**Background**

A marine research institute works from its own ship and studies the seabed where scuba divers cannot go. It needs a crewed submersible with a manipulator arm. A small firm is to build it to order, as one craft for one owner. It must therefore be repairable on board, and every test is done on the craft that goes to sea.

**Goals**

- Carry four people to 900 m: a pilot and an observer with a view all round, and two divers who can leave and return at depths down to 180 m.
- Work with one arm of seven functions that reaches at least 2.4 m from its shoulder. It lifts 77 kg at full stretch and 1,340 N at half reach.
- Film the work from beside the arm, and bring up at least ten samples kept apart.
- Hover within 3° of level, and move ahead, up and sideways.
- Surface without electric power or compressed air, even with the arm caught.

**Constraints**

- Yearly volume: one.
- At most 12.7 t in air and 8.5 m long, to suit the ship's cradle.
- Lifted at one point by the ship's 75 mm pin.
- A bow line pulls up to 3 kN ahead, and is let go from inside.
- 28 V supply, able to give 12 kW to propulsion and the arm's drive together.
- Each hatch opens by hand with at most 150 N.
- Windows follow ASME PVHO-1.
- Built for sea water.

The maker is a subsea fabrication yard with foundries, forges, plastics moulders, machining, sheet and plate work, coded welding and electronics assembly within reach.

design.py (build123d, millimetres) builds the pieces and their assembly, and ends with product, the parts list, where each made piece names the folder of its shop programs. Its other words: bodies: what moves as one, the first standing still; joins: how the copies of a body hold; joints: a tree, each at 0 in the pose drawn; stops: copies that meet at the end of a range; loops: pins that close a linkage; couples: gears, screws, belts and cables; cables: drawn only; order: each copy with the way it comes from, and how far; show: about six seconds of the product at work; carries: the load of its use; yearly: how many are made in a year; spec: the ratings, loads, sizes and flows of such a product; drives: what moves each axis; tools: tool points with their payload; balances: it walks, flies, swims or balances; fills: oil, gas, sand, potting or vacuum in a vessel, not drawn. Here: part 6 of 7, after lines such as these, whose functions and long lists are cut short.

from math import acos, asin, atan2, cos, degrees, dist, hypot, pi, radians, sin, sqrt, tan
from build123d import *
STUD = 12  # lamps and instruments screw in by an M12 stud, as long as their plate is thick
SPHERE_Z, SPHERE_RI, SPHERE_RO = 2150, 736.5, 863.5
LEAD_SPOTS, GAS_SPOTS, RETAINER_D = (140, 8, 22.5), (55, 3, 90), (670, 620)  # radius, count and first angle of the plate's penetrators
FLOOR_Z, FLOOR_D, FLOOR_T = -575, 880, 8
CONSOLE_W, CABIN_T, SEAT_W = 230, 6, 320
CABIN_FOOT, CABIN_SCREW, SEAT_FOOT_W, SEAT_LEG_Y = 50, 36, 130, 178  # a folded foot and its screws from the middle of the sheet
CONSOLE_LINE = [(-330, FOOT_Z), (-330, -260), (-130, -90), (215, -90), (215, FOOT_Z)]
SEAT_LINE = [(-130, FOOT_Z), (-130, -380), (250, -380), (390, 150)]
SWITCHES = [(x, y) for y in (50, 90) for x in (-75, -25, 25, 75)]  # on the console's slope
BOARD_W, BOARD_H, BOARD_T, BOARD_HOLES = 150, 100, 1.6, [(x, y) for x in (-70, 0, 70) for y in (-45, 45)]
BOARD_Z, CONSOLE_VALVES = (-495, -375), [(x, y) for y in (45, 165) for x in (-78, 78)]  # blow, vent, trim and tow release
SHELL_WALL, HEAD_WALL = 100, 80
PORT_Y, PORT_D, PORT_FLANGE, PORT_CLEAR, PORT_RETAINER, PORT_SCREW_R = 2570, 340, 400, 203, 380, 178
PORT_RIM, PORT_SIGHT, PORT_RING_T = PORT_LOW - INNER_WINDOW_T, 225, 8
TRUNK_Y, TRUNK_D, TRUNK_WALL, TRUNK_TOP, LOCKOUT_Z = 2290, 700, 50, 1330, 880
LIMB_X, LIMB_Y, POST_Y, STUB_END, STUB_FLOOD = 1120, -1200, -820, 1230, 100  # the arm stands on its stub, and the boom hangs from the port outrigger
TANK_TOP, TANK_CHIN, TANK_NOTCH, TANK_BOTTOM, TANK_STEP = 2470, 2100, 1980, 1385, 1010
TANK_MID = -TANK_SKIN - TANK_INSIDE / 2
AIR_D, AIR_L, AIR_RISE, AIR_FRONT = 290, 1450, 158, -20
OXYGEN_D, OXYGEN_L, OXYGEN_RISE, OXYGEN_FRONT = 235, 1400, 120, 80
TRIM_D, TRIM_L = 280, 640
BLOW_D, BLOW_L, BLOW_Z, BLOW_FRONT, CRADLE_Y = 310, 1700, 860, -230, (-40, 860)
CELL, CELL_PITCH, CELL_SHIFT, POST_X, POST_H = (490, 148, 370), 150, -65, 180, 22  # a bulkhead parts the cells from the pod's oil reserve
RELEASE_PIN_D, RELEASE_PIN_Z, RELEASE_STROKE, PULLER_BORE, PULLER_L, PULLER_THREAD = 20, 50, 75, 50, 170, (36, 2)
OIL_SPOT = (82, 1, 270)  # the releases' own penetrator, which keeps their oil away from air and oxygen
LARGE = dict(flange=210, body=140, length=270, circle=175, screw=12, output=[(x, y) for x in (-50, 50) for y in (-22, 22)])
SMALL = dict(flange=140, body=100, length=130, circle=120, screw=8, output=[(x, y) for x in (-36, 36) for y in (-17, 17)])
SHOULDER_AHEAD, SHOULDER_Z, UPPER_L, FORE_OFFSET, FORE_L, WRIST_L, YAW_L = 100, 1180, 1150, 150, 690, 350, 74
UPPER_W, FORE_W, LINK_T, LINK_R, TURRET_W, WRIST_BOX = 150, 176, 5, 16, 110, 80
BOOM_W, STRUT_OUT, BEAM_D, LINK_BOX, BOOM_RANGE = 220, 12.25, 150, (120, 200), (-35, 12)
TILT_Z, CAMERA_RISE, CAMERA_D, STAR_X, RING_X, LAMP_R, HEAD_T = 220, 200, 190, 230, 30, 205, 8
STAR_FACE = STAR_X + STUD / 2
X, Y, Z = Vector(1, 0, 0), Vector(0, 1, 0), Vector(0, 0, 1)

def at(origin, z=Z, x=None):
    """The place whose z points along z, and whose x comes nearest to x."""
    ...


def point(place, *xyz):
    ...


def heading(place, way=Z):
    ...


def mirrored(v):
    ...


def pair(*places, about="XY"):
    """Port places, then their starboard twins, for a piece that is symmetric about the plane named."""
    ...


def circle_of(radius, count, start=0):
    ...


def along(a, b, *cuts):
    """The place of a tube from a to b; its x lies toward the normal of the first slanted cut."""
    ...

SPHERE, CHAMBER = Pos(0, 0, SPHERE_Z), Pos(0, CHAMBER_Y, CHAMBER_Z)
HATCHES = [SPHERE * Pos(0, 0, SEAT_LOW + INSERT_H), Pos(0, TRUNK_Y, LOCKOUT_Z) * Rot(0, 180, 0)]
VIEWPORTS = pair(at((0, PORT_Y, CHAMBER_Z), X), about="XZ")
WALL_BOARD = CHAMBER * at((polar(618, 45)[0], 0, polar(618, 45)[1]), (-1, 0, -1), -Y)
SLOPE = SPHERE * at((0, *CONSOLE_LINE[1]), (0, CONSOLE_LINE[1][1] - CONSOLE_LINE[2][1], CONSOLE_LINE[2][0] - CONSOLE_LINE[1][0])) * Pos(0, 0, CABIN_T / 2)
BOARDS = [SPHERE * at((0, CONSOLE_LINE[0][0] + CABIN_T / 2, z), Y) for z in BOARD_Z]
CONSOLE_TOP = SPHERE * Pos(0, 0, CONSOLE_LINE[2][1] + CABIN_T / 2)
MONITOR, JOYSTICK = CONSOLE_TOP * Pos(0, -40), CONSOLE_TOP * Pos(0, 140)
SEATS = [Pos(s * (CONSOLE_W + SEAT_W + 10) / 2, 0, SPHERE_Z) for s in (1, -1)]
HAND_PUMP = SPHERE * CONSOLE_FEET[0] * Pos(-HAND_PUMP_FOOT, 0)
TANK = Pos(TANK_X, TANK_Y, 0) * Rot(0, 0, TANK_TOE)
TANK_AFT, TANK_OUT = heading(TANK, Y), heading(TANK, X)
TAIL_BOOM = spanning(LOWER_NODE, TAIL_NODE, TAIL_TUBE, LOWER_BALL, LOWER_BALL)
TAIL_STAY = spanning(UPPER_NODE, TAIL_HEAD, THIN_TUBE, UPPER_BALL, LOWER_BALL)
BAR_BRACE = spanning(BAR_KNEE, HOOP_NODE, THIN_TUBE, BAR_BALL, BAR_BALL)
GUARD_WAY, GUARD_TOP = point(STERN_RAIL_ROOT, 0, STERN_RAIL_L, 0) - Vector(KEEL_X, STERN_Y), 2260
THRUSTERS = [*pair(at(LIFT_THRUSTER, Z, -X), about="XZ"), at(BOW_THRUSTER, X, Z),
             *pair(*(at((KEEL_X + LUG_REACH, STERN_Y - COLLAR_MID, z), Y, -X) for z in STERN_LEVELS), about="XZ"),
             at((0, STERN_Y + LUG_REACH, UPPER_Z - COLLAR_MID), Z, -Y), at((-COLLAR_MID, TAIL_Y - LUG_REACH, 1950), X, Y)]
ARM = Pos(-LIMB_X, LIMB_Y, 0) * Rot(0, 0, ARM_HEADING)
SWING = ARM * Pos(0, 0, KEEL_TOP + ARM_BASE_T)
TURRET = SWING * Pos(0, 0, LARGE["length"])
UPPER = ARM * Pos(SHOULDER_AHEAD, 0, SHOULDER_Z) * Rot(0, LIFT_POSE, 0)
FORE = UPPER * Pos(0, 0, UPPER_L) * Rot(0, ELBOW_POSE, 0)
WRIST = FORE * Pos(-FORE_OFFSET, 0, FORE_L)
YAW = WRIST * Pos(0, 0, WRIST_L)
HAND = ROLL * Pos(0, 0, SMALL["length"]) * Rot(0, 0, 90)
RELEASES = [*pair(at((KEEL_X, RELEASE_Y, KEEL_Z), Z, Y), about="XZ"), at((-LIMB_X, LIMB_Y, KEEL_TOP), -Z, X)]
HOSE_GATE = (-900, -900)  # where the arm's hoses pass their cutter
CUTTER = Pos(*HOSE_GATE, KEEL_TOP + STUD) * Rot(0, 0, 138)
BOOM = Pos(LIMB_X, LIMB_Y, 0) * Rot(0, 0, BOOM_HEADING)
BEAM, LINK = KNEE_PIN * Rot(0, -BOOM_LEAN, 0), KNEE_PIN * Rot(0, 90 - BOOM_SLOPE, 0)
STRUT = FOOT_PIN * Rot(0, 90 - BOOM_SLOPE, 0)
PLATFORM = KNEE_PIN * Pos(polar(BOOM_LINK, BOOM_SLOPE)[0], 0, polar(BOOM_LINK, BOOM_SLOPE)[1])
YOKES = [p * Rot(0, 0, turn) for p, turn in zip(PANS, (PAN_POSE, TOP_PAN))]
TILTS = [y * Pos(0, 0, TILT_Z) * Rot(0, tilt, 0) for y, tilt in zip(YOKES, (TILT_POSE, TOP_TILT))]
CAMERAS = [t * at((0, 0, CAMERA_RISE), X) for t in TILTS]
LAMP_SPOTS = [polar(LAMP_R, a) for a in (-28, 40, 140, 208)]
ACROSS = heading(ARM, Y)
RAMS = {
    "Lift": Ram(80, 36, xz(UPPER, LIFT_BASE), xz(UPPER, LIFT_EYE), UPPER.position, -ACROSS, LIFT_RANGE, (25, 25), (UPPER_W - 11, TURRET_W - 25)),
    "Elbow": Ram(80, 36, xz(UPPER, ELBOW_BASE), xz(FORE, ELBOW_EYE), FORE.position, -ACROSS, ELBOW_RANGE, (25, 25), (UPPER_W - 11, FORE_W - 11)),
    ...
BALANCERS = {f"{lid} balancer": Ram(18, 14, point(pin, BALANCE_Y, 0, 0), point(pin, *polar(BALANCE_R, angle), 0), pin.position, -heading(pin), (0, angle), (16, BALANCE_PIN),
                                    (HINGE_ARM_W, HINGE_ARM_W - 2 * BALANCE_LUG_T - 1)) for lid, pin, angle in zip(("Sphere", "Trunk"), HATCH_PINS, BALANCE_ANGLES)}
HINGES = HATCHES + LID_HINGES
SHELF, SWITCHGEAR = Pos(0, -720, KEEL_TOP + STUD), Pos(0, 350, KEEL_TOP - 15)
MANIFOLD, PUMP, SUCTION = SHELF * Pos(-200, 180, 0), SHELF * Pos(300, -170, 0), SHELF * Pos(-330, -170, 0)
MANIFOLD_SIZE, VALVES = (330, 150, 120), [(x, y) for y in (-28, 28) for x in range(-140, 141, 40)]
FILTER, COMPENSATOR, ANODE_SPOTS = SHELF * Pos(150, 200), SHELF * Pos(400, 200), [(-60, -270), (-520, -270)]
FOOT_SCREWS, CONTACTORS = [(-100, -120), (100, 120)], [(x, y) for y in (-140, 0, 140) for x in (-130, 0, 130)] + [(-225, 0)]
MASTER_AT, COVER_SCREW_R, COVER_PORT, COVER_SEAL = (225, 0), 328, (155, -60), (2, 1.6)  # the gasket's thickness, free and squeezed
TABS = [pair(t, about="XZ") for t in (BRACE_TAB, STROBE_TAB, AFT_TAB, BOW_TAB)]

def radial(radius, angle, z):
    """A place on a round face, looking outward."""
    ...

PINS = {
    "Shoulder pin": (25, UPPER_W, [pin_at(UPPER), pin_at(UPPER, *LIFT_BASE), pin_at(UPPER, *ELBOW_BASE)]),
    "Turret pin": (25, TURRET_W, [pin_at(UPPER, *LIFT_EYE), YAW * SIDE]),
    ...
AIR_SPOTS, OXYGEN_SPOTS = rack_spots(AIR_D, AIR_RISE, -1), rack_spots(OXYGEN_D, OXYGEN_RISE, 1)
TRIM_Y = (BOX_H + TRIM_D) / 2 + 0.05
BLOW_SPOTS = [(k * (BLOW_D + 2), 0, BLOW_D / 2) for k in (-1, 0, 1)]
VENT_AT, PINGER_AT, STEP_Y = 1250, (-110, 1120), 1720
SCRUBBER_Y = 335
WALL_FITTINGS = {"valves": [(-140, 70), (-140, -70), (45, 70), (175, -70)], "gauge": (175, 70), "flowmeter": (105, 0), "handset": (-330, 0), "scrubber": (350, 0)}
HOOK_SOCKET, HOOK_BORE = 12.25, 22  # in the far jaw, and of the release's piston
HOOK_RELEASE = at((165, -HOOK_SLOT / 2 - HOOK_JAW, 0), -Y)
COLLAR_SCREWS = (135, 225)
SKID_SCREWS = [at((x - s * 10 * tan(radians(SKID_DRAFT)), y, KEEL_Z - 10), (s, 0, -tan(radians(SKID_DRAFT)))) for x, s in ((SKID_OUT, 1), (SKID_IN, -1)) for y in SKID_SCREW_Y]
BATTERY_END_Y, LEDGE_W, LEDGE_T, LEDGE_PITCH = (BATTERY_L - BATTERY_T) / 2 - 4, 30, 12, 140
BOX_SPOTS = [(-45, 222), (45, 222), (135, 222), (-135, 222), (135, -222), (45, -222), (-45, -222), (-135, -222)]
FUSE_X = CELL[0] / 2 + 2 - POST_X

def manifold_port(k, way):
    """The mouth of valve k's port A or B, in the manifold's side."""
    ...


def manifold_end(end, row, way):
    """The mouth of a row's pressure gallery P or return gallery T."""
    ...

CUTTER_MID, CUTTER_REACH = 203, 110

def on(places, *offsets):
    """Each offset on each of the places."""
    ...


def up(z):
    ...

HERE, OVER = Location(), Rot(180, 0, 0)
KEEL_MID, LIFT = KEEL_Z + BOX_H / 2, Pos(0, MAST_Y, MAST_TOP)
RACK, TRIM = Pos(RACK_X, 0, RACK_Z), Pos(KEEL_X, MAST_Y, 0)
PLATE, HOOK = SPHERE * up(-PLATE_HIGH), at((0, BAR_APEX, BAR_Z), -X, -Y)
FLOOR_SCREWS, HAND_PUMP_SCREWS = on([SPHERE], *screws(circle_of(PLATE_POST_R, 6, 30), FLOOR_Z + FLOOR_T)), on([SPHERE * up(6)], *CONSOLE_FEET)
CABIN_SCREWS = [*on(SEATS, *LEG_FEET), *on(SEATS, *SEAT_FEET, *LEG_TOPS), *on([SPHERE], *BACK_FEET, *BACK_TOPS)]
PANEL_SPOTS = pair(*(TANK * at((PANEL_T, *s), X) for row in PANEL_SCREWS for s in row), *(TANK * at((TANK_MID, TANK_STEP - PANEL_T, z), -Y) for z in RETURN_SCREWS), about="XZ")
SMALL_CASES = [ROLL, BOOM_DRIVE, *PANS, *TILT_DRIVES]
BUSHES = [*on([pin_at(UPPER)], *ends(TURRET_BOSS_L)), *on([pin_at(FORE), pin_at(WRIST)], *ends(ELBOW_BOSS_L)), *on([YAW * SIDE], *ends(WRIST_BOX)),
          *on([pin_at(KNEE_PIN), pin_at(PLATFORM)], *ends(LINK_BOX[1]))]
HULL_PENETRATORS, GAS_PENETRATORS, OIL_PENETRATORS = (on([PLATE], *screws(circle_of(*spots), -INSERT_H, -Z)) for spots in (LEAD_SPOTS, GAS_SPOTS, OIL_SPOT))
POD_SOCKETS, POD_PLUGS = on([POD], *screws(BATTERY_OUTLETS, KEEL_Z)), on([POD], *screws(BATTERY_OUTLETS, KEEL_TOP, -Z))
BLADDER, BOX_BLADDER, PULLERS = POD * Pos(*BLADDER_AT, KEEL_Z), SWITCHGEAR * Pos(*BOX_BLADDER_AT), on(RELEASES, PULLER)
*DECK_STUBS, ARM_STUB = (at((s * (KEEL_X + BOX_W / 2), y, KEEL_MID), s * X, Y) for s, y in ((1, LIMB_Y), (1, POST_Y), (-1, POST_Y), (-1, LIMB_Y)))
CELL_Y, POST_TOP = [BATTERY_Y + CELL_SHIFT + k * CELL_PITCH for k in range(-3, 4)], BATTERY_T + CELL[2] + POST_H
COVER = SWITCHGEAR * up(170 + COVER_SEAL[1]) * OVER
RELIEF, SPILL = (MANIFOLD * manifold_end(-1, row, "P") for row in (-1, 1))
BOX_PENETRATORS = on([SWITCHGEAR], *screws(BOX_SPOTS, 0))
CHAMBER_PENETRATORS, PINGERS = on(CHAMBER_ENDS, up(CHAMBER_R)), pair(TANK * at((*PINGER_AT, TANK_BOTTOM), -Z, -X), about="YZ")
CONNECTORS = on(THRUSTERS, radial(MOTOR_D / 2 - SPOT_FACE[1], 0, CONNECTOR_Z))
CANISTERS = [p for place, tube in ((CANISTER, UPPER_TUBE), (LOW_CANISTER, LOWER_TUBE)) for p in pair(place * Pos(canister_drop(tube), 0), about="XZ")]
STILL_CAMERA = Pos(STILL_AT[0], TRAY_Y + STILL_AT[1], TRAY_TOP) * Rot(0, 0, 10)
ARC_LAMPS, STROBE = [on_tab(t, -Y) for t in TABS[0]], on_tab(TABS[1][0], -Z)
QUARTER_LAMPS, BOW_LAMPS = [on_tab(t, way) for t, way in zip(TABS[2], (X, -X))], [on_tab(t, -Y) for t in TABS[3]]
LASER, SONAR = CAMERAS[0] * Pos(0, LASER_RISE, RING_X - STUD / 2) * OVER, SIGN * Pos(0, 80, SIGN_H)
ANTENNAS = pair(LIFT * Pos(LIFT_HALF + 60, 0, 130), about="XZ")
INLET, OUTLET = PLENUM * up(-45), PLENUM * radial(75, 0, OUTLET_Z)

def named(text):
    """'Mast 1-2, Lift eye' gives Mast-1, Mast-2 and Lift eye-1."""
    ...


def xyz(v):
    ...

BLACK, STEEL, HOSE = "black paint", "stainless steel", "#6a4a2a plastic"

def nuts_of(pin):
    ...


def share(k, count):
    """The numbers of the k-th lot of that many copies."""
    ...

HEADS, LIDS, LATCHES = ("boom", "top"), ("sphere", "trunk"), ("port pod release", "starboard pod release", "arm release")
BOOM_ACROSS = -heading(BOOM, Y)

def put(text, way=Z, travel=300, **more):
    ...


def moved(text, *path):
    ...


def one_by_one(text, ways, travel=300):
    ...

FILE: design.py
def both(text, way=Z, travel=300):
    """The port copies from that way, then the starboard ones from its mirror image."""
    names = [name.replace("-", " ") for name in named(text)]
    return [put(", ".join(names[: len(names) // 2]), way, travel), put(", ".join(names[len(names) // 2 :]), mirrored(way), travel)]


def by_axis(text, places, travel=200):
    """Each copy comes in along its own axis."""
    return one_by_one(text, [heading(p) for p in places], travel)


def group(name, steps, way=Z, travel=300, **more):
    return [{"group": name, "steps": steps}, put(f"@{name}", way, travel, **more)]


def laid(text):
    return {"put": named(text), "in_place": "tied"}


def poured(text):
    return {"put": named(text), "in_place": "poured"}


def pin_steps(text):
    steps = []
    for pin in named(text):
        name, k = pin.split("-")
        _, grip, places = PINS[name]
        way = heading(places[int(k) - 1])
        steps += [put(f"{name} {k}", way, grip + 40), *(put(nut.replace("-", " "), s * way, 25) for nut, s in zip(nuts_of(pin), (1, -1)))]
    return steps


def bush_steps(first, last):
    return by_axis(f"Pivot bush {first}-{last}", BUSHES[first - 1 : last], 30)


def tank_steps(k):
    out, aft = (v if k == 1 else mirrored(v) for v in (TANK_OUT, TANK_AFT))
    steps = [put(f"Tank wall {k}"), *(put(f"Tank {part} {k}", out, 400) for part in ("roof", "nose", "floor", "end", "skin")), put(f"Foot step {k}", -Z), put(f"Lamp tab {k + 3}"),
             put(f"Outrigger {k}", -Y), put(f"Bow pod {k}", -Y), put(f"Outrigger lug {k}", out), put(f"Thruster collar {k}", out)]
    return group(f"ballast tank {k}", steps, out, 800)


def thruster_steps(k):
    t = THRUSTERS[k - 1]
    aft, across, (first, second) = heading(t), heading(t, X), (2 * k - 1, 2 * k)
    bearing = lambda n: f"Bearing inner ring {n}, Bearing outer ring {n}"
    line = [put(f"Propeller shaft {k}"), put(bearing(first), -aft, 30), put(bearing(second), aft, 160),
            *group(f"motor {k}", [put(f"Motor case {k}, Motor rotor {k}")], -aft, 60), put(f"Drive pin {first}", across, 40)]
    shroud = [put(f"Shroud spider {k}"), put(f"Shroud liner {k}", aft, 250), put(f"Shroud {k}", -aft, 250)]
    bell = [put(f"Thruster bell {k}"), *group(f"shroud {k}", shroud, aft, 100), put(f"Spider screw {share(k, 3)}", aft, 200),
             *group(f"drive line {k}", line, -aft, 300), put(f"Motor screw {share(k, 3)}", -aft, 350), put(f"Shaft seal {k}", aft, 200), put(f"Drive pin {second}", across, 40),
             put(f"Propeller {k}", aft, 200), put(f"Propeller nut {k}", aft, 120), put(f"Housing seal {second}", -aft, 400)]
    housing = group(f"housing {k}", [put(f"Motor tube {k}"), put(f"Connector {k}, Fill valve {k}", across, 20)], -aft, 260)
    if k in (4, 6):  # the upper stern thrusters come up between longeron and guard
        housing[1] = moved(f"@housing {k}", -aft * 260, -across * 80, -Z * 1500)
    return [*housing, *by_axis(f"Collar screw {share(k, 2)}", [t * radial(0, a, 0) for a in COLLAR_SCREWS], 30), *group(f"thruster {k}", bell, aft, 390),
            *group(f"nose {k}", [put(f"Thruster nose {k}"), put(f"Housing seal {first}", aft, 60), put(f"Thruster compensator {k}", aft, 140)], -aft, 100)]


def hatch_steps(k):
    out = heading(HATCHES[k - 1])
    shaft = [put(f"Dog shaft {k}"), put(f"Dog seal {k}", -out, 200), put(f"Dog handle {k}", X, 250), put(f"Dog screw {2 * k}", out, 20)]
    lid = [put(f"Hatch {k}"), *group(f"dog {k}", shaft, out, 220), put(f"Dog collar {k}", -out, 130), put(f"Dog rod {k}", Y, 260), put(f"Dog screw {2 * k - 1}", -out, 20),
           put(f"Jack screw {share(k, 2)}", -out, 40)]
    turn = {"at": xyz(HATCHES[k - 1].position), "axis": xyz(out), "angle": 90}
    arm = [put(f"Hatch arm {k}"), put(f"Hatch lug {share(k, 2)}", out, 50)]
    return [put(f"Hatch seal {k}", out, 100), *group(f"hatch {k}", lid, out, 300, turn=turn), *group(f"hatch arm {k}", arm, out, 100),
            put(f"Hatch screw {share(k, 2)}", out, 100), *pin_steps(f"Hinge pin {k}"),
            ram_step(list(BALANCERS)[k - 1], out, 100), put(f"Balancer pin {k}", X, 60), *pin_steps(f"Hinge pin {len(HINGES) + k}")]


def inner_window_steps(k):
    """They come up through the trunk of the welded chamber, while its inner hatch, not yet pinned, stands aside."""
    inward, lid = -heading(VIEWPORTS[k - 1]), {f"{piece}-1": [0, -620, 500] for piece in ("Inner hatch", "Inner hatch arm", "Inner hatch grip")}
    window = {"group": f"inner window {k}", "steps": [put(f"{part} {k}", inward, 50) for part in ("Inner window", "Inner window seal", "Inner retainer")]}
    way = (inward * PORT_RIM, Y * (TRUNK_Y - PORT_Y), -Z * 1300, X * 2500)
    return [window, *({**moved(part, *way), "aside": lid} for part in (f"@inner window {k}", f"Viewport screw {share(k + 2, 6)}"))]


def unit_steps(k):
    """A small actuator, and the screws of its flange."""
    way = heading(SMALL_CASES[k - 1])
    return [put(f"Actuator case {k}, Actuator output {k}", way, 200), put(f"Flange screw {share(k, 4)}", way, 150)]


def head_steps(k):
    ahead, side = heading(CAMERAS[k - 1]), heading(TILTS[k - 1], Y)
    cradle = [put(f"Tilt cradle {k}"), put(f"Lamp star {k}, Camera ring {k}", heading(TILTS[k - 1])), put(f"Video camera {k}", ahead, 450), put(f"Camera screw {share(k, 3)}", ahead, 150),
              put(f"Work lamp {share(k, 4)}", ahead), *[put("Laser", -ahead)] * (k == 1)]
    return [*unit_steps(k + 2), put(f"Pan yoke {k}"), put(f"Output screw {share(k + 2, 4)}", Z, 200), *unit_steps(k + 4), *group(f"camera {k}", cradle, side, 300),
            put(f"Output screw {share(k + 4, 4)}", side, 100)]


def release_steps(k):
    """Block and puller slide in at the open end of their beam: a keel's aft end, or the stub's outer one."""
    out, puller = -heading(RELEASES[k - 1]), heading(PULLERS[k - 1])
    cartridge = [put(f"Release block {k}"), put(f"Release cylinder {k}, Release pin {k}", puller, 140)]
    return [*group(f"release {k}", cartridge, Y if k < 3 else -X, 420), put(f"Block screw {share(k, 2)}, Release dowel {share(k, 2)}", out, 40)]


def drawn(*releases):
    """Their pins are pumped back while the eyes go in."""
    return {f"Release pin-{k}": xyz(heading(PULLERS[k - 1]) * RELEASE_STROKE) for k in releases}


def ram_step(name, way, travel=300):
    return put(f"{name} barrel, {name} rod", way, travel)


INWARD, UPPER_AHEAD, FORE_BACK, DOWN_HAND = heading(WALL_BOARD), heading(UPPER, X), heading(FORE, X), heading(HAND)
CHAMBER_STEPS = [
    put("Port shell"), put("Starboard shell", -X, 800), put("Trunk", -Z), put("Mating ring", -Z), *both("Viewport boss 1-2", X),
    put("Inner hatch seal", Y, 1000), put("Bench 1-2, Wall board", Y, 1000),
    *group("inner lid", [put("Inner hatch"), put("Inner hatch arm, Inner hatch grip")], Y, 1000), put("Inner hatch lug 1-2", Y, 1000), put("Emergency panel, Oxygen panel", INWARD, 50), put("Panel valve 1-4, Gauge, Flowmeter 2, Handset, Scrubber 2", INWARD, 50),
    put("Chamber head 1", -Y), put("Chamber head 2", Y), put("Chamber saddle 1-4", -Z), put("Deck saddle 1-2"), put("Foam deck"),
    *group("lock-out seat", [put("Hatch seat 2"), put("Hatch bracket 2", -Z), put("Trunk dog ring"), put("Retainer screw 7-12", Z, 50)], -Z),
]
STERN_STEPS = [
    put("Stern cross"), *both("Upper node 1-2", X), put("Stern upright 1-2", -Z), put("Lower node 1-2", -Z), *both("Tail boom 1-2", heading(along(*TAIL_BOOM))), put("Lower node 3", Y),
    put("Tail post"), *both("Tail stay 1-2", heading(along(*TAIL_STAY))), put("Lower node 4", Y + Z), *both("Stern guard 1-2", GUARD_WAY),
    *(step for k, t in enumerate(THRUSTERS[3:], 1) for step in (put(f"Stern lug {k}", -heading(t, X), 100), put(f"Thruster collar {k + 3}", -heading(t, X), 100))),
]
BAR_STEPS = [
    put("Bar middle"), put("Bar port", X), put("Bar starboard", -X), *both("Bar side 1-2", Y), put("Bar node 1-2", Y), *both("Bar brace 1-2", heading(along(*BAR_BRACE))),
    *group("hoop", [put("Hoop front"), *both("Bar node 3-4", X), put("Hoop side 1-2", Y), put("Name board")]), put("Bar foot 1-2", -Z), put("Bar foot 3-4", Y), put("Head seat"),
    *one_by_one("Lamp tab 1-3", [heading(t, X) for t in (*TABS[0], TABS[1][0])], 100),
]


def by_hatch(text, *inside, tipped=None):
    """A cabin piece's way out: tipped (about a point from the sphere's centre, an axis, an angle), moved under the hatch, and lifted through it."""
    turn = {"turn": {"at": xyz(point(SPHERE, *tipped[0])), "axis": xyz(tipped[1]), "angle": tipped[2]}} if tipped else {}
    return {**moved(text, *inside, Z * 2 * SPHERE_RO), **turn}


def screws_by_hatch(text, places, rise=300):
    """Each is lifted clear of its place, and then goes the same way."""
    spots = [(copy.replace("-", " "), places[int(copy.split("-")[1]) - 1].position) for copy in named(text)]
    return [by_hatch(name, Z * rise, (-spot.X, -spot.Y, 0)) for name, spot in spots]


def on_toe(line, angle):
    return (0, line[0][0] - CABIN_FOOT, FLOOR_Z + FLOOR_T), X, angle


# The whole cabin goes in through the hatch of the bonded sphere, and comes out the same way.
CABIN_STEPS = [
    *(by_hatch(half, Z * 100, (55 - FLOOR_D / 2, -way * FLOOR_D / 4, 0), tipped=((FLOOR_D / 2, 0, FLOOR_Z), Y, 90)) for half, way in (("Cabin floor", 1), ("Fore floor", -1))),
    *screws_by_hatch("Floor screw 1-6", FLOOR_SCREWS),
    *(by_hatch(f"Seat leg {k}", (-SEATS[k - 1].position.X, -SEAT_LEG_Y, 600)) for k in (1, 2)), *screws_by_hatch("Cabin screw 1-4", CABIN_SCREWS),
    *(by_hatch(f"Seat shell {k}", Z * 20, (-230 * s, 95, 0), Z * 240, (230 * s - SEATS[k - 1].position.X, 0, 0), tipped=on_toe(SEAT_LINE, 36)) for k, s in ((1, 1), (2, -1))),
    *screws_by_hatch("Cabin screw 5-12", CABIN_SCREWS),
    *(by_hatch(f"Cushion {2 * k - 1}", Z * 200, (-SEATS[k - 1].position.X, -35, 0)) for k in (1, 2)), *(by_hatch(f"Cushion {2 * k}", -Y * 300, (-SEATS[k - 1].position.X, 0, 0)) for k in (1, 2)),
    by_hatch("Scrubber", Z * 50, -Y * SCRUBBER_Y), by_hatch("Console back", (0, -200, 100)), *screws_by_hatch("Cabin screw 13-14", CABIN_SCREWS),
    {"group": "console", "steps": [put("Console"), put("Thruster switch 1-8, Stop button, Flowmeter", heading(SLOPE), 100), put("Monitor, Joystick, Panel valve 5-6, Blow valve 1-2"),
                                   put("Board spacer 1-12", Y, 30), put("Valve board 1-2", Y, 30), put("Board screw 1-12", Y, 30)]},
    by_hatch("@console", (0, 510, 100), tipped=on_toe(CONSOLE_LINE, 50)), *screws_by_hatch("Cabin screw 15-16", CABIN_SCREWS),
    by_hatch("Release pump", Z * 700, (0, -HAND_PUMP.position.Y, 0)), *screws_by_hatch("Release pump screw 1-2", HAND_PUMP_SCREWS, 800),
    laid("Lap belt 1-2"),
]
SPHERE_STEPS = [
    put("Lower hemisphere"), put("Plate gasket", -Z), put("Penetration plate", -Z), poured("Plate bed"), put("Plate retainer", Z, 800), put("Floor post 1-6", Z, 800),
    poured("Plate edge seal"),
    *group("crown", [put("Upper hemisphere"), put("Hatch gasket"), *group("hatch seat", [put("Hatch seat"), put("Hatch bracket")]), poured("Hatch bed"),
                     put("Hatch retainer", -Z, 800), put("Retainer screw 1-6", -Z, 800), poured("Hatch edge seal")], Z, 400),
    *CABIN_STEPS,
]
BASKET_STEPS = [put("Basket floor"), put("Basket back, Basket corner 1-2, Basket bar 1-4"), put("Basket bar 5-6"), put("Basket mesh 1-7", Z, 500), put("Basket rim"), put("Hinge bracket 1-2"),
                *both("Lamp tab 6-7", X)]
ARM_STEPS = [
    *release_steps(3), *group("arm base", [put("Arm base"), put("Release eye 3", -Z), put("Arm eye screw")], aside=drawn(3)), put("Hose cutter", Z, 50),
    put("Swing actuator case, Swing actuator output"), put("Swing screw 1-4", Z, 310),
    *group("turret", [put("Turret disc"), put("Turret cheek 1-2"), put("Turret boss", ACROSS), *bush_steps(1, 2)]), moved("Turret screw 1-4", (0, 0, 60), heading(ARM, X) * 250),
    *group("upper arm", [put("Upper arm left"), put("Upper arm right", -ACROSS), put("Elbow boss", ACROSS), *bush_steps(3, 4),
                         ram_step("Lift", -heading(UPPER), 600), *pin_steps("Shoulder pin 2")], UPPER_AHEAD), *pin_steps("Shoulder pin, Turret pin"),
    ram_step("Elbow", UPPER_AHEAD), *pin_steps("Shoulder pin 3"),
    *group("forearm", [put("Forearm left"), put("Forearm right", -ACROSS)], -FORE_BACK), *pin_steps("Elbow pin 1-2"), ram_step("Pitch", heading(FORE), 400), *pin_steps("Elbow pin 3"),
    *group("wrist", [put("Wrist box"), *one_by_one("Pitch cheek 1-2", [ACROSS, -ACROSS]), *one_by_one("Yaw lug 1-2", [FORE_BACK, -FORE_BACK]),
        put("Elbow boss 2", ACROSS), put("Wrist boss", FORE_BACK), *bush_steps(5, 8)], DOWN_HAND),
    *pin_steps("Elbow pin 4, Lever pin"), ram_step("Yaw", ACROSS, 150), *pin_steps("Lever pin 2"),
    *group("yaw fork", [put("Roll seat"), put("Yaw fork 1-2", -DOWN_HAND)], DOWN_HAND), *pin_steps("Turret pin 2, Yaw rod pin"), *unit_steps(1),
    *group("palm", [put("Palm disc"), put("Palm plate 1-2", DOWN_HAND), put("Nozzle holder", -DOWN_HAND)], DOWN_HAND), put("Output screw 1-4", DOWN_HAND, 150), put("Nozzle", DOWN_HAND, 100),
    *group("jaw", [put("Finger spacer"), *one_by_one("Driven finger 1-2", [heading(HAND, Y), -heading(HAND, Y)]),
        ram_step("Jaw", -DOWN_HAND), put("Jaw rod pin", heading(HAND, Y), 80)], DOWN_HAND, 200),
    {"group": "finger", "steps": [put("Finger spacer 2"), *one_by_one("Geared finger 1-2", [-heading(HAND, Y), heading(HAND, Y)])]},
    moved("@finger", heading(HAND, X) * 20, DOWN_HAND * 240), *pin_steps("Finger pin 1-3"),
]
BOOM_OUT = heading(BOOM, X)
BOOM_STEPS = [
    {"group": "boom", "steps": [put("Boom head"), put("Boom post, Boom beam", -Z), *one_by_one("Boom foot 1-2", [-BOOM_ACROSS, BOOM_ACROSS]), put("Tie rod", -BOOM_ACROSS)]},
    moved("@boom", Z * 70, BOOM_OUT * 600),
    put("Actuator case 2, Actuator output 2", BOOM_OUT), *one_by_one("Flange screw 5-8", -Z, 60), *one_by_one("Output screw 5-8", -Z, 900),
    *group("boom link", [put("Boom link"), put("Link lug 1-2", -heading(LINK, X)), put("Link boss 1-2", BOOM_ACROSS), *bush_steps(9, 12)], heading(LINK)), *pin_steps("Knee pin"),
    moved("Boom barrel, Boom rod", BOOM_OUT * -130, BOOM_ACROSS * 400), *pin_steps("Platform pin, Lever pin 3"), 
    *group("platform", [put("Platform"), put("Pan seat"), *one_by_one("Platform lug 1-2", [-BOOM_ACROSS, BOOM_ACROSS])]), *pin_steps("Platform pin 2"),
    *group("struts", [put("Strut tie 1-2"), *one_by_one("Boom strut 1-2", [-BOOM_ACROSS, BOOM_ACROSS])], heading(STRUT, X)), *pin_steps("Strut pin 1-2"),
    *head_steps(1),
]
ORDER = [
    put("Keel beam"), put("Mast"), put("Cross beam 1-6", -X), put("Keel beam 2", -X), put("Mast 2", -X), *both("Deck stub 1-3, Arm stub", X), *both("Tank stub 1-4", X),
    *one_by_one("Arm bearer 1-2", [Y, -Y], 100), put("Switchgear rail 1-2, Hydraulic shelf, Plug bracket, Lamp tab 8"),
    *(step for k in (1, 2) for step in group(f"cradle {k}", [put(f"Cylinder cradle {k}"), put(f"Band lug {share(k, 3)}", Y)])),
    put("Pedestal leg 1-2"), put("Pedestal bearer 1-2"), put("Pedestal ring"), put("Bow lug", -Y), put("Thruster collar 3", -Y), put("Rack post 1-4"), put("Rack arm 1-4"),
    *both("Rack rail 1-2", X), *(step for k in (1, 2) for step in group(f"longeron {k}", [put(f"Lower longeron {k}"), put(f"Longeron plug {k}", -Y, 50)], Y)),
    *group("chamber", CHAMBER_STEPS, Z, 2600), *tank_steps(1), *tank_steps(2), put("Chamber hanger 1-2", -Z),
    *both("Upper longeron 1-2", TANK_OUT, 600),
    put("Stern rail 1-4, Whisker", Y), *group("stern frame", STERN_STEPS, Y, 400), put("Lift sole"), put("Lift eye"), *both("Lift cap 1-2", X), *one_by_one("Lift web 1-2", [Y, -Y], 50),
    *both("Fender loop 1-4", X), *both("Antenna base 1-2", X), put("Outrigger shelf 1-2", -Y), *both("Deck post 1-2", X),
    *group("switchgear", [put("Switchgear base"), put("Contactor 1-10, Master contactor, Penetrator 9-16, Cover gasket"), put("Switchgear cover"), put("Cover screw 1-12, Box bladder")], -Z),
    put("Switchgear screw 1-4", -Z, 100),
    *(moved(f"Blow cylinder {k}", (0, 0, 110), (-BLOW_SPOTS[k - 1][0], 0, 0), (0, 0, -109), (0, -1900, 0)) for k in (1, 3)), put("Blow cylinder 2", -Y, 1900), laid("Blow band 1-6"),
    *group("manifold", [put("Manifold"), put("Valve 1-16"), put("Relief valve, Spill valve", -X), put("Port plug 1-2", Y)], Z, 100),
    put("Hydraulic pump, Suction pump, Filter, Compensator, Anode 3-4", Z, 100), put("Manifold screw 1-2, Pump screw 1-4", Z, 240), put("Gas penetrator 4", -Y, 40), put("Penetrator 17", Y, 40),
    put("Boom pivot, Tray floor"), put("Tray post 1-3"),
    put("Port skid lid, Starboard skid lid, Belly plate", -Z), put("Stub fairing", X), *group("basket", BASKET_STEPS, -Y), put("Prong 1-2, Bow plate", -Z), *both("Rail bracket 1-2", X),
    put("Prong post 1-2"), put("Guard rail"),
    *group("sphere", SPHERE_STEPS, Z, 2600), moved("Pedestal bolt 1-6", -Z * 150, Y * 30, X * 2500), put("Penetrator 1-8, Gas penetrator 1-3, Oil penetrator", -Z, 160),
    {"group": "equipment bar", "steps": BAR_STEPS}, moved("@equipment bar", (0, -120, 0), (0, 0, 900)), *both("Foot screw 1-4", Z, 40), *both("Foot screw 5-8", -Y, 40),
    *inner_window_steps(1), *inner_window_steps(2), *pin_steps("Hinge pin 7"), put("Lid catch", X, 40), laid("Lap belt 3-4"),  # pinned from inside the chamber
    *hatch_steps(1), *hatch_steps(2), *both("Viewport window 1-2", X, 100), *both("Viewport seal 1-2", X, 50),
    put("Belly foam", X, 1100), put("Keel foam", -Z, 420), put("Flank bolt 9-10", Y, 410),
    *release_steps(1), *release_steps(2), put("Pod plug 1-2", -Z, 100),
    *group("battery pod", [put("Battery box"), put("Battery end 1-3"), put("Battery ledge 1-2"), *both("Battery rib 1-4", X), moved("Cell 1, Cell 8", Y * LEDGE_W, Z * 450),
                           put("Cell 2-7, Cell 9-14", Z, 450), put("Main fuse, Battery gasket"), put("Fuse screw 1-2"), put("Battery lid"), put("Battery bolt 1-6, Rim screw 1-10", -Z, 50),
                           put("Ledge screw 1-16", Z, 50), put("Pod socket 1-2, Oil bladder, Anode 1-2, Release eye 1-2"), put("Pod eye screw 1-2", -Z, 60)], -Z, aside=drawn(1, 2)),
    *both("Pinger 1-2", -Z, 25), *both("Air cylinder 1-4", Y, 1500), *both("Oxygen cylinder 1-4", X), laid("Rack band 1-6"), put("Trim tank 1-2", Y, 420), laid("Trim band 1-4"),
    put("Foam block 1-4"), put("Foam bolt 1-8"), put("Flank foam 1-4", -Z, 100),
    *both("Flank bolt 1-8", -TANK_OUT, 50), *(step for hand in ("Port", "Starboard") for step in group(f"{hand.lower()} skid", [put(f"{hand} skid"), put(f"{hand} skid foam", Z, 450)], -Z)),
    *by_axis("Skid screw 1-8", pair(*SKID_SCREWS, about="XZ"), 25),
    *(step for k in (1, 2, 3, 8, 6, 7, 9, 4, 5) for step in thruster_steps(k)),
    *both("Canister 1-2", (1, 0, -3), 400), *(moved(f"Viewport retainer {k}", out * 10, -Z * 60, out * 300) for k, out in ((1, X), (2, -X))), *both("Viewport screw 1-12", X, 30),
    *both("Canister 3-4", (1, 0, -0.2), 60), laid("Upper canister band 1-4, Lower canister band 1-4"),
    *BOOM_STEPS, put("Idler sprocket"), put("Idler axle"), put("Idler screw, Pivot screw"), *group("drive sprocket", [put("Conveyor shaft"), put("Drive sprocket", -Z)]),
    {"put": named("Bin chain"), "in_place": "wound"},
    put("Bin base 1-12", Z, 450), put("Bin tube 1-12", Z, 450), *group("tray top", [put("Tray top"), put("Plenum, Hose rack 1-2"), put("Plenum inlet"), put("Plenum outlet", heading(OUTLET))], Z, 100), put("Tray screw 1-3", Z, 50),
    put("Conveyor motor case, Conveyor motor rotor", Z, 150), put("Flange screw 25-28", Z, 130), put("Still camera", Z, 50),
    *group("basket lid", [put("Basket lid"), put("Lid arm 1-2")]), *pin_steps("Hinge pin 3-4"), put("Sheave 1-2", -Y, 50), *by_axis("Work lamp 9-10", BOW_LAMPS, 50),
    *ARM_STEPS, *head_steps(2), put("Hook bush", -Y), put("Hook bush 2", Y, 100), put("Tow hook", -Y), put("Hook cap", Y, 100), put("Hook screw 1-2", Y, 100), put("Hook release, Hook plunger", -Z, 50),
    put("Sonar, Antenna 1-2, Vent valve 1-2", Z, 50), *by_axis("Arc lamp 1-2, Strobe, Quarter lamp 1-2", [*ARC_LAMPS, STROBE, *QUARTER_LAMPS], 70),
    *both("Nose panel 1, Fore panel 1, Middle panel 1, Aft panel 1, Nose panel 2, Fore panel 2, Middle panel 2, Aft panel 2", TANK_OUT, 100), *both("Return panel 1-2", -TANK_AFT, 100),
    *(step for name in ("Panel washer", "Panel screw") for step in by_axis(f"{name} 1-{len(PANEL_SPOTS)}", PANEL_SPOTS, 50)),
]

def cable(d, finish, *stations):
    """A name among the stations is the body that carries what follows. A place is an end, which the cable leaves along its z."""
    body, rows = "frame", []
    for station in stations:
        if isinstance(station, str):
            body = station
        else:
            rows.append((body, station.position, heading(station)) if isinstance(station, Location) else (body, Vector(station), None))
    runs = [(b[1] - a[1]).normalized() for a, b in zip(rows, rows[1:])]
    ways = [rows[0][2] or runs[0], *((a + b).normalized() for a, b in zip(runs, runs[1:])), -rows[-1][2] if rows[-1][2] else runs[-1]]
    return {"d": d, "finish": finish, "through": [[name, xyz(p), xyz(way)] for (name, p, _), way in zip(rows, ways)]}


def side(s, *points):
    """Points given to port, on that side."""
    return [(s * x, y, z) for x, y, z in points]


def lead(d, *stations):
    return cable(d, "black rubber", *stations)


def gas_line(*stations):
    return cable(6, STEEL, *stations)


def tail(place, length):
    """The back of a unit that screws in, or of one that lies along its z."""
    return place * up(-length) * OVER


def from_box(k):
    x, y = BOX_SPOTS[k]
    return [tail(BOX_PENETRATORS[k], 26), point(SWITCHGEAR, x, y + (70 if y > 0 else -70), -66)]


def stern_lead(s, lane, thruster, *last):
    d = 15 * lane
    run = side(s, (330 + d, 790 - d, 490), (430 + d, 860, 575), (500, 935 - d, 720), (505, 1030 - d, 1000), (490, 1110, 1150 - d), (500, 1350, 1230 - d), (540, 1900, 1215 - d), (540, 3050, 1215 - d))
    return lead(13, *from_box(2 if s > 0 else 3), *run, *last, PLUGS[thruster - 1])


def lift_lead(s):
    run = side(s, (330, -60, 480), (500, -170, 575), (760, -450, 575), (1020, -680, 620), (1120, -760, 900), (1130, -765, 1200), (1135, -770, 1850), (1175, -815, 2040))
    return lead(13, *from_box(4 if s > 0 else 7), *run, PLUGS[0 if s > 0 else 1])


def mast_run(s, lane):
    """From under the sphere up the mast, and forward under the hoop."""
    d = 14 * lane
    return side(s, (260, 200, 1120 - d), (470, 700, 1130 - d), (525 - d, 915, 1400), (525 - d, 925, 2650), (540 - d, 800, 2960), (500 - d, 200, 2990), (480 - d, -480, 2960))


def bar_run(s, lane):
    return [*mast_run(s, lane), *side(s, (700, -520, 2790 - 14 * lane), (1010, -480, 2590 - 14 * lane), (1075 - 14 * lane, -1000, 2655))]


def port_of(k):
    return MANIFOLD * manifold_port(k, "A")


def twin_hose(k, parting, *way):
    """Valve k's two hoses run as one from the point where they part for its ports A and B."""
    return [lead(14, port_of(k), parting, *way), lead(8, MANIFOLD * manifold_port(k, "B"), parting)]

def arm_hose(k, reach, *last):
    """A twin hose from the manifold, through the cutter, past the turret and up the inboard face of the arm, as far as that many stations."""
    d, y = 15 * k, UPPER_W / 2 + 30
    bight = [(-1030, -975, 715 + d), (-1150 + d / 3, -985, 830 + d), (-1130 + d / 3, -960, 980 + d / 2), (-1010, -980, 1010 + d / 3)]  # slack for the swing
    stations = [(port_of(k).position.X - 30, -665, 605), (-520, -690 - d / 3, 600 + d / 2), (*HOSE_GATE, 700 + d), ("frame", *bight, "turret", point(TURRET, -110 - d / 2, 120, 130)),
                ("upper arm", point(UPPER, -60 + d, y, 130)), point(UPPER, -70 + d, y, 520), point(UPPER, -70 + d, y + 10, UPPER_L - 150), point(UPPER, -10 + d / 2, y + 45, UPPER_L + 110 - d / 2),
                ("forearm", point(FORE, -190 + d, y + 20, 220)), point(FORE, -190 + d, y + 25, FORE_L - 110), ("wrist", point(WRIST, -45 + d / 2, y + 25, 130)),
                ("wrist", point(WRIST, -165 + d / 2, y + 45, 265), "yaw fork", point(YAW, -30 + d / 2, y + 35, 40))]
    flat = [item for s in stations[:reach] for item in (s if isinstance(s, tuple) and isinstance(s[0], str) else [s])]
    return twin_hose(k, *flat, *last)


def on_ram(name, toward, share_of=0.45):
    """The port of a cylinder, on the side of its barrel that looks that way."""
    ram = RAMS[name]
    port = at(point(ram.barrel, 0, 0, share_of * ram.closed), heading(ram.barrel), toward) * radial(ram.bore / 2 + 5, 0, 0)
    return f"{name.lower()} barrel", port


def boom_run(lane, reach):
    """Up the deck post, over to the boom and down its beam, then out along the link, with a bight at each joint."""
    d, y = 15 * lane, -BOOM_W / 2 - 60
    stations = [[(1030, -860 - d, 830), (1060, -875 - d, 1100)], [(1060, -875 - d, 1600), (1060, -890 - d, 1850)],
        [(1000 - d, -960 - d, 2040), "boom", point(BOOM, 0, y + 20 - d, 1940)], [point(BEAM, -20, y + 20 - d, 950)], [point(BEAM, -20, y - d, 300)],
                [point(BEAM, -20, y - d, 110), "boom link", point(LINK, -25, y - d, 80), point(LINK, -75, y - d, 200)], ["platform", point(PLATFORM, -90, y - d, 120)]]
    return [item for s in stations[:reach] for item in s]


def boom_hose(k, lane, reach, *last):
    return twin_hose(k, point(port_of(k), 0, 0, 65) + Vector(55, 0, 4 * lane - 20), *((x, -393, 585 + 15 * lane) for x in (250, 480)), (900, -640 - 15 * lane, 610), *boom_run(lane, reach), *last)


def on_case(k, angle):
    return SMALL_CASES[k - 1] * radial(SMALL["body"] / 2, angle, 60)


def mouth(spots, k):
    return PLATE * Pos(*circle_of(*spots)[k])


def through_floor(start):
    return start, point(PLATE, start.position.X / 3, start.position.Y / 3, 95)


def in_cabin(k, *last, d=6):
    return lead(d, *through_floor(mouth(LEAD_SPOTS, k)), *last)


def in_box(a, b, d=10):
    """A lead under the switchgear cover, from one top to another."""
    middle = (a.position + b.position) / 2
    return lead(d, a, (middle.X, middle.Y, SWITCHGEAR.position.Z + 145), b)


def terminal(spot, end):
    return SWITCHGEAR * Pos(spot[0], spot[1] + 35 * end, 95)


def post(s, outer, k, way):
    """The side of a cell's outer or inner post."""
    return at(Vector(s * (FUSE_X + 2 * POST_X * outer), CELL_Y[k], POST_TOP - POST_H / 2) + way * 14, way)


def puller_port(k, hand):
    return PULLERS[k - 1] * Pos(22 * hand, 0, PULLER_L)


def on_wall(spot, radius, angle):
    """The side of a fitting on the chamber's board."""
    return WALL_BOARD * Pos(*spot, 7) * radial(radius, angle, 10)


PLUGS, OUTLETS, GAS_OUTLETS, BOX_TOPS = on(CONNECTORS, up(55)), *(on(row, up(110)) for row in (HULL_PENETRATORS, GAS_PENETRATORS, BOX_PENETRATORS))
GALLERY = {(end, row, way): MANIFOLD * manifold_end(end, row, way) for end in (1, -1) for row in (1, -1) for way in "PT"}
ROLL_BIGHT = ((80, 200, 170), (160, 200, 150), (150, 150, 50))  # slack in the jaw's hose for the hand's roll
FEEDS = (4, 7, 5, 2, 2, 3, 3, 2, 3, 4)  # the box's penetrator for each thruster, and for the pump
FED = [CONTACTORS[k] for k in (2, 0, 1, 8, 5, 6, 3, 7, 9, 4)]
BUS = [MASTER_AT, *(CONTACTORS[k] for k in (8, 7, 6, 9, 3, 4, 5, 2, 1, 0))]
INBOARD, WALL_VALVES = on(CHAMBER_PENETRATORS, up(-HEAD_WALL) * OVER), WALL_FITTINGS["valves"]
TRIM_VALVES = pair(TRIM * at((0, TRIM_Y, 1180), -Z, -X) * radial(16, 0, TRIM_L + 45), about="XZ")
AIR_VALVES = pair(*(RACK * at((x, AIR_FRONT + AIR_L + 70, z), Y) for x, z, _ in AIR_SPOTS), about="XZ")
OXYGEN_VALVES = pair(*(RACK * at((x, OXYGEN_FRONT + OXYGEN_L + 70, z), Y) for x, z, _ in OXYGEN_SPOTS), about="XZ")
BLOW_VALVES = [at((x, BLOW_FRONT + BLOW_L + 70, BLOW_Z), Y) for x, _, _ in BLOW_SPOTS]
VENTS = pair(TANK * Pos(TANK_MID, VENT_AT, TANK_TOP) * radial(40, 180, 48), about="XZ")
CHAMBER_OUTLETS, OIL_OUTLET = on(CHAMBER_PENETRATORS, up(110)), OIL_PENETRATORS[0] * up(110)
CUTTER_PORTS, STUB_FLOOD_X = [CUTTER * at((CUTTER_REACH, 0, CUTTER_MID + z), X) for z in (15, -15)], point(ARM_STUB, 0, 0, STUB_FLOOD).X

# Rail 28 V, 500 A: fourteen cells in series with the main fuse in their middle, through the master contactor in the oil-filled switchgear box.
#   Thrusters 1 to 9, 42 A each: a reversing contactor with its breaker set to 55 A, and a two-core lead of 13 mm to the connector.
#   Hydraulic pump, 68 A: the tenth contactor, set to 80 A, and a lead of 16 mm.
#   The stop button lies in the coil circuit of the master contactor, and so cuts all thrusters and the pump.
# Rail 28 V, 100 A, ahead of the master contactor: to the sphere by the control cable, for the contactor coils (eight switches; the two upper
#   stern thrusters share one), the two valve boards (32 coils of 0.7 A, from the hand controller), lamps, cameras, sonar, pingers and monitor.
# Rail 28 V, 10 A, from the emergency batteries: scrubbers, telephone and beacons of both hulls.
# Oil, 69 bar and 9.5 L/min: pump, filter, galleries P, valve, twin hose, galleries T, reservoir. Shut valves hold each axis; the spill valve sets the speed.
# Air, let down to 145 bar at the cylinders: hull valve, the console's four valves, and out to blow the tanks, open their vents, blow the trim tanks and free the tow line.
#   The two blow lines end in the sea, so their valves never open to the cabin: the ballast valve's third port is plugged, and the trim valve's vents overboard.
# Release oil, 350 bar, by hand, needing neither current nor air: pump, selector, hull valves, and one line each to the pod and to the arm. At rest both are vented.
#   Pod: the port puller's back feeds the starboard one, so the two pins move in step and the pod never hangs by one. Its plugs pull apart.
#   Arm: the line works the hose cutter and the puller. The suction hose is only pushed on the plenum's inlet, and pulls off.
# Oxygen, 200 bar: cylinders, hull valves, and a regulator with flowmeter in each hull.
CABLES = [
    *(lead(16, "pod", post(s, k % 2 == 0, k, Y), post(s, k % 2 == 0, k + 1, -Y)) for s in (1, -1) for k in range(6)),
    *(lead(16, "pod", post(s, True, 6, -s * X), (s * 250, 1040, 400), p * up(-21) * radial(12, 90 - 90 * s, 0)) for s, p in zip((-1, 1), POD_SOCKETS)),
    *(in_box(BOX_TOPS[k], terminal(MASTER_AT, end), d) for k, end, d in ((0, 1, 16), (1, 1, 16), (6, -1, 10))),
    *(in_box(terminal(a, 0), terminal(b, 0), 16) for a, b in zip(BUS, BUS[1:])),
    *(in_box(terminal(spot, -1 if BOX_SPOTS[k][1] > 0 else 1), BOX_TOPS[k]) for spot, k in zip(FED, FEEDS)),
    *(lead(16, tail(POD_PLUGS[k], 26), point(p, 0, -55, 172), point(p, 0, -125, 45), point(SWITCHGEAR, p.position.X, BOX_SPOTS[k][1] + 70, -66), tail(BOX_PENETRATORS[k], 26))
      for k, p in enumerate(POD_SOCKETS)),
    lift_lead(1), lift_lead(-1),
    lead(13, *from_box(5), (-20, -130, 500), (-155, -290, 800), (-125, -440, 1200), (-120, -520, 1390), PLUGS[2]),
    *(stern_lead(s, 0, n, (s * 520, 3420, 1400), (s * 540, 3430, 1900)) for s, n in ((1, 4), (-1, 6))),
    *(stern_lead(s, 1, n, (s * 500, 3370, 1380)) for s, n in ((1, 5), (-1, 7))),
    stern_lead(1, 2, 8, (440, 3500, 1330), (130, 3620, 1800)), stern_lead(-1, 2, 9, (-500, 3400, 1300), (-330, 3900, 1480), (-275, 4500, 1750)),
    lead(16, *from_box(4), (300, -100, 490), (500, -170, 590), (570, -400, 600), (640, -600, 600), (660, -800, 640), PUMP * at((260, 0, 106), X)),
    lead(18, OUTLETS[5], (-90, -220, 1100), (-180, -300, 880), (-130, -190, 560), *from_box(6)[::-1]),
    lead(10, OUTLETS[4], (-190, -200, 1110), (-300, -430, 900), *(point(MANIFOLD, x, 0, z) for x, z in ((-225, 230), (-150, 165), (0, 160), (100, 160))),
        MANIFOLD * Pos(*VALVES[7], 160) * radial(18, 120, 0)),
    lead(10, OUTLETS[6], (60, -260, 1100), (200, -650, 985), (230, -1200, 900), STILL_CAMERA * at((0, 170, 175), Y)),
    *(lead(10, OUTLETS[6 if s > 0 else 5], *side(s, (150, -260, 1090), (300, -430, 1010), (620, -600, 880), (930, -1100, 640), (945, -1600, 680),
        (900, -1800, 700), (720, -1890, 630), (660, -1930, 520)), tail(lamp, STUD)) for s, lamp in zip((1, -1), BOW_LAMPS)),
    lead(14, OUTLETS[7], (300, -130, 1120), (540, -190, 1050), (800, -560, 850), *boom_run(0, 7), "boom yoke",
        point(YOKES[0], -130, 170, 150), point(YOKES[0], -330, 130, 110), point(YOKES[0], -470, 70, 210), "boom camera", tail(CAMERAS[0], 140)),
    lead(8, "boom camera", tail(CAMERAS[0], 140), point(CAMERAS[0], 60, 60, -260), point(CAMERAS[0], 30, 130, -490), LASER * up(430)),
    *(lead(8, f"{head} camera", camera * radial(CAMERA_D / 2 - 5, degrees(atan2(y, x)), 100), point(camera, 0.85 * x, 0.85 * y, 140), tail(camera * Pos(x, y, STAR_FACE), STUD))
      for head, camera in zip(HEADS, CAMERAS) for x, y in LAMP_SPOTS),
    lead(14, OUTLETS[3], *bar_run(-1, 0), (-1000, -1250, 2900), "top yoke", point(YOKES[1], -370, 0, 230), point(YOKES[1], -300, 0, 420), "top camera", tail(CAMERAS[1], 140)),
    *(lead(10, OUTLETS[0 if s > 0 else 3], *mast_run(s, 1), tail(lamp, STUD)) for s, lamp in zip((1, -1), ARC_LAMPS)),
    lead(10, OUTLETS[0], *bar_run(1, 0), (1040, -1400, 2860), (1050, -1520, 2900), tail(STROBE, STUD)),
    lead(10, OUTLETS[0], *mast_run(1, 2)[:-1], (250, -330, 3180), SONAR * at((0, 55, 60), Y)),
    *(lead(10, OUTLETS[0 if s > 0 else 3], *mast_run(s, 3)[:3], *side(s, (490, 925, 2450), (760, 900, 2540), (1000, 1400, 2500)), tail(lamp, STUD)) for s, lamp in zip((1, -1), QUARTER_LAMPS)),
    *(lead(8, OUTLETS[0 if s > 0 else 3], *mast_run(s, 4)[:4], *side(s, (620, 910, 3150), (1000, 870, 3260)), tail(antenna, STUD)) for s, antenna in zip((1, -1), ANTENNAS)),
    *(lead(8, OUTLETS[0 if s > 0 else 3], *side(s, (420, 120, 1140), (900, 200, 1190)), pinger * at((0, -230, 195), -Y)) for s, pinger in zip((1, -1), PINGERS)),
    lead(14, OUTLETS[2], (-150, 520, 1130), (-330, 1100, 1130), (-450, 1800, 1140), (-450, 2800, 1140), (-340, 3400, 1200), (-90, 3720, 1650), CHAMBER_OUTLETS[1]),
    *(lead(10, can * up(865), *way, CHAMBER_OUTLETS[1]) for can, way in zip(CANISTERS, (*(side(s, (660, 3200, 2200), (300, 3560, 2150), (60, 3730, 1930)) for s in (1, -1)),
                                                                                       *(side(s, (700, 2800, 1150), (450, 3450, 1150), (90, 3720, 1650)) for s in (1, -1))))),
    lead(6, INBOARD[1], (250, 3150, 2100), (400, 2850, 2230), WALL_BOARD * Pos(*WALL_FITTINGS["handset"], 4) * at((-30, 0, 30), -X)),
    lead(6, INBOARD[1], (200, 3000, 2050), (330, 2400, 2180), WALL_BOARD * Pos(*WALL_FITTINGS["scrubber"], 4) * radial(85, 180, 150)),
    *(in_cabin(k, point(board, *p, 110), board * Pos(*p, 10 + BOARD_T)) for board in BOARDS for k, p in ((5, (-64, -12)), (4, (35, -39)))),
    *(lead(6, tail(JOYSTICK, CABIN_T + 20), point(board, 35, 39, 200), board * Pos(35, 39, 10 + BOARD_T)) for board in BOARDS),
    *(in_cabin(5, point(SLOPE, *p, -130), tail(SLOPE * Pos(*p), CABIN_T + 20)) for p in SWITCHES),
    in_cabin(5, point(SLOPE, -55, 180, -140), tail(SLOPE * Pos(-55, 180), CABIN_T + 30)),
    in_cabin(5, tail(MONITOR, 8), d=18), *(in_cabin(k, tail(MONITOR, 8), d=12) for k in (0, 3, 6, 7)),
    lead(6, mouth(LEAD_SPOTS, 2), point(PLATE, -25, 210, 45), tail(SPHERE * Pos(0, SCRUBBER_Y, FLOOR_Z + FLOOR_T), 8)),

    *(gas_line(valves[k], point(valves[k], 0, 0, 60) + Z * 60, point(valves[k + 1], 0, 0, 60) - Z * 60, valves[k + 1]) for valves in (AIR_VALVES, OXYGEN_VALVES) for k in (0, 2)),
    *(gas_line(a, point(a, 0, 0, 70) + X * 70, point(b, 0, 0, 70) - X * 70, b) for a, b in zip(BLOW_VALVES, BLOW_VALVES[1:])),
    *(gas_line(BLOW_VALVES[1 + s], *side(s, (600, 1620, 900)), AIR_VALVES[1 if s > 0 else 3]) for s in (1, -1)),
    *(gas_line(OXYGEN_VALVES[k], *side(s, (1050, 1640, 1000), (700, 1600, 1010), (300, 1500, 1080), (150, 700, 1080)), GAS_OUTLETS[0]) for s, k in ((1, 1), (-1, 3))),
    gas_line(*through_floor(mouth(GAS_SPOTS, 0)), point(SLOPE, 55, 180, -140), tail(SLOPE * Pos(55, 180), 8)),
    gas_line(BLOW_VALVES[1], (0, 1600, 980), (-20, 1450, 1075), (-50, 500, 1090), GAS_OUTLETS[1]),
    *(gas_line(*through_floor(mouth(GAS_SPOTS, k)), tail(CONSOLE_TOP * Pos(x + dx, y), 11)) for x, y in CONSOLE_VALVES for k, dx in ((1, -4), (2, 4))),
    gas_line(*through_floor(mouth(GAS_SPOTS, 1) * Pos(0, 6)), tail(CONSOLE_TOP * Pos(*CONSOLE_VALVES[2]) * Pos(0, 5), 11)),
    *(gas_line(GAS_OUTLETS[2], *side(s, (300, 200, 1100), (800, 560, 1230)), *(point(tank, 0, 1330, z) for z in (1310, 1450, 2380)))
      for s, tank in zip((1, -1), pair(TANK * Pos(TANK_MID, 0), about="YZ"))),
    *(gas_line(GAS_OUTLETS[2], *side(s, (330, 450, 1110), (720, 800, 1220), (810, 1150, 1290), (825, 1450, 1360), (820, 1480, 1620), (820, 1470, 2400), (900, 1100, 2530)), vent) for s, vent in zip((1, -1), VENTS)),
    *(gas_line(GAS_OUTLETS[2], *side(s, (300, 600, 1100), (500, 900, 1020), (510, 910, 720), (500, 1060, 580), (520, 1160, 510)), valve) for s, valve in zip((1, -1), TRIM_VALVES)),
    gas_line(GAS_OUTLETS[2], *bar_run(1, 1), (960, -1380, 2745), (800, -1610, 2790), (300, -1765, 2790), "tow hook", (120, -1930, 2735), HOOK * HOOK_RELEASE * radial(HOOK_BORE / 2 + 6, 270, 60)),
    gas_line(OXYGEN_VALVES[1], (1050, 1640, 990), (700, 1610, 1000), (310, 1510, 1090), (120, 1050, 1110), (80, 890, 1220), (60, 890, 1600), CHAMBER_OUTLETS[0]),
    gas_line(BLOW_VALVES[1], (30, 1590, 1000), (0, 1350, 1070), (-40, 1040, 1110), (-40, 890, 1220), (-40, 890, 1600), CHAMBER_OUTLETS[0]),
    *(gas_line(INBOARD[0], (230, 1600, 2080), *(point(WALL_BOARD, x, 1.9 * p[1], 40) for x in (400, p[0] + 70)), on_wall(p, 13, 90 if p[1] > 0 else -90)) for p in WALL_VALVES[:3]),
    gas_line(on_wall(WALL_VALVES[2], 13, 0), on_wall(WALL_FITTINGS["gauge"], 31.5, 180)), gas_line(on_wall(WALL_FITTINGS["gauge"], 31.5, 270), on_wall(WALL_VALVES[3], 13, 90)),
    gas_line(on_wall(WALL_VALVES[3], 13, 180), on_wall((WALL_FITTINGS["flowmeter"][0], -45), 18, 0)),

    *(lead(6, *through_floor(mouth(OIL_SPOT, 0) * Pos(4 * s, 0)), *(point(SPHERE, s * x, y, FLOOR_Z + z) for x, y, z in ((60, -170, 55), (135, -300, 70), (125, -360, 70))),
           HAND_PUMP * at((s * 65, 0, 56), s * X)) for s in (1, -1)),
    lead(6, OIL_OUTLET, (60, -40, 1130), (280, 600, 1085), (490, 870, 1010), (525, 885, 720), (520, 1040, 590), (530, 1110, 510), (590, 1095, 482), (598, 1030, KEEL_MID), puller_port(1, 1)),
    lead(6, puller_port(1, -1), (642, 1060, KEEL_MID), (570, 1135, 460), (0, 1100, 460), (-540, 1100, 470), (-598, 1040, KEEL_MID), puller_port(2, -1)),
    lead(6, OIL_OUTLET, (-120, -260, 1075), (-300, -430, 990), (-620, -600, 860), (-950, -720, 770), (-1025, -780, 750), CUTTER_PORTS[0]),
    lead(6, CUTTER_PORTS[1], (-1040, -810, 680), (-1010, -920, 580), (-850, -1010, 490), (STUB_FLOOD_X, LIMB_Y + 100, KEEL_MID), (STUB_FLOOD_X, LIMB_Y + 55, KEEL_MID), puller_port(3, -1)),

    lead(12, BOX_BLADDER * radial(92.5, 150, 65), (220, 680, 610), (160, 650, 700), (155, 560, 765), (155, 460, 765), COVER * Pos(*COVER_PORT) * OVER),
    lead(20, PUMP * at((-260, 0, 106), -X), (-20, -800, 700), (40, -620, 760), FILTER * radial(47.5, 225, 200)),
    *(lead(20, FILTER * radial(47.5, 180 - 25 * row, 72), GALLERY[1, row, "P"]) for row in (1, -1)),
    *(lead(20, GALLERY[1, row, "T"], (60, -530 + 65 * row, 564), (170, -525 + 85 * row, 564), COMPENSATOR * radial(75, 180 - 25 * row, 50)) for row in (1, -1)),
    *(lead(8, at(point(valve, 0, 0, 45) + Y * row * 16, Y * row), point(valve, 0, 0, 70) + (0, row * 55, -25), point(valve, 0, 0, 75) + (0, row * 15, -50), GALLERY[-1, row, "T"])
      for row, valve in ((-1, RELIEF), (1, SPILL))),
    lead(6, MANIFOLD * Pos(*VALVES[8], 160) * radial(18, 180, 0), point(SPILL, 0, 0, 35) + Z * 65, at(point(SPILL, 0, 0, 45) + Z * 16)),
    lead(20, COMPENSATOR * radial(75, 270, 200), PUMP * at((100, 100, 106), Y)),
    *arm_hose(0, 3, "arm base", SWING * radial(LARGE["body"] / 2, 150, 150)),
    *arm_hose(1, 5, point(UPPER, 140, 115, 135), point(UPPER, 185, 45, 150), *on_ram("Lift", UPPER_AHEAD, 0.8)),
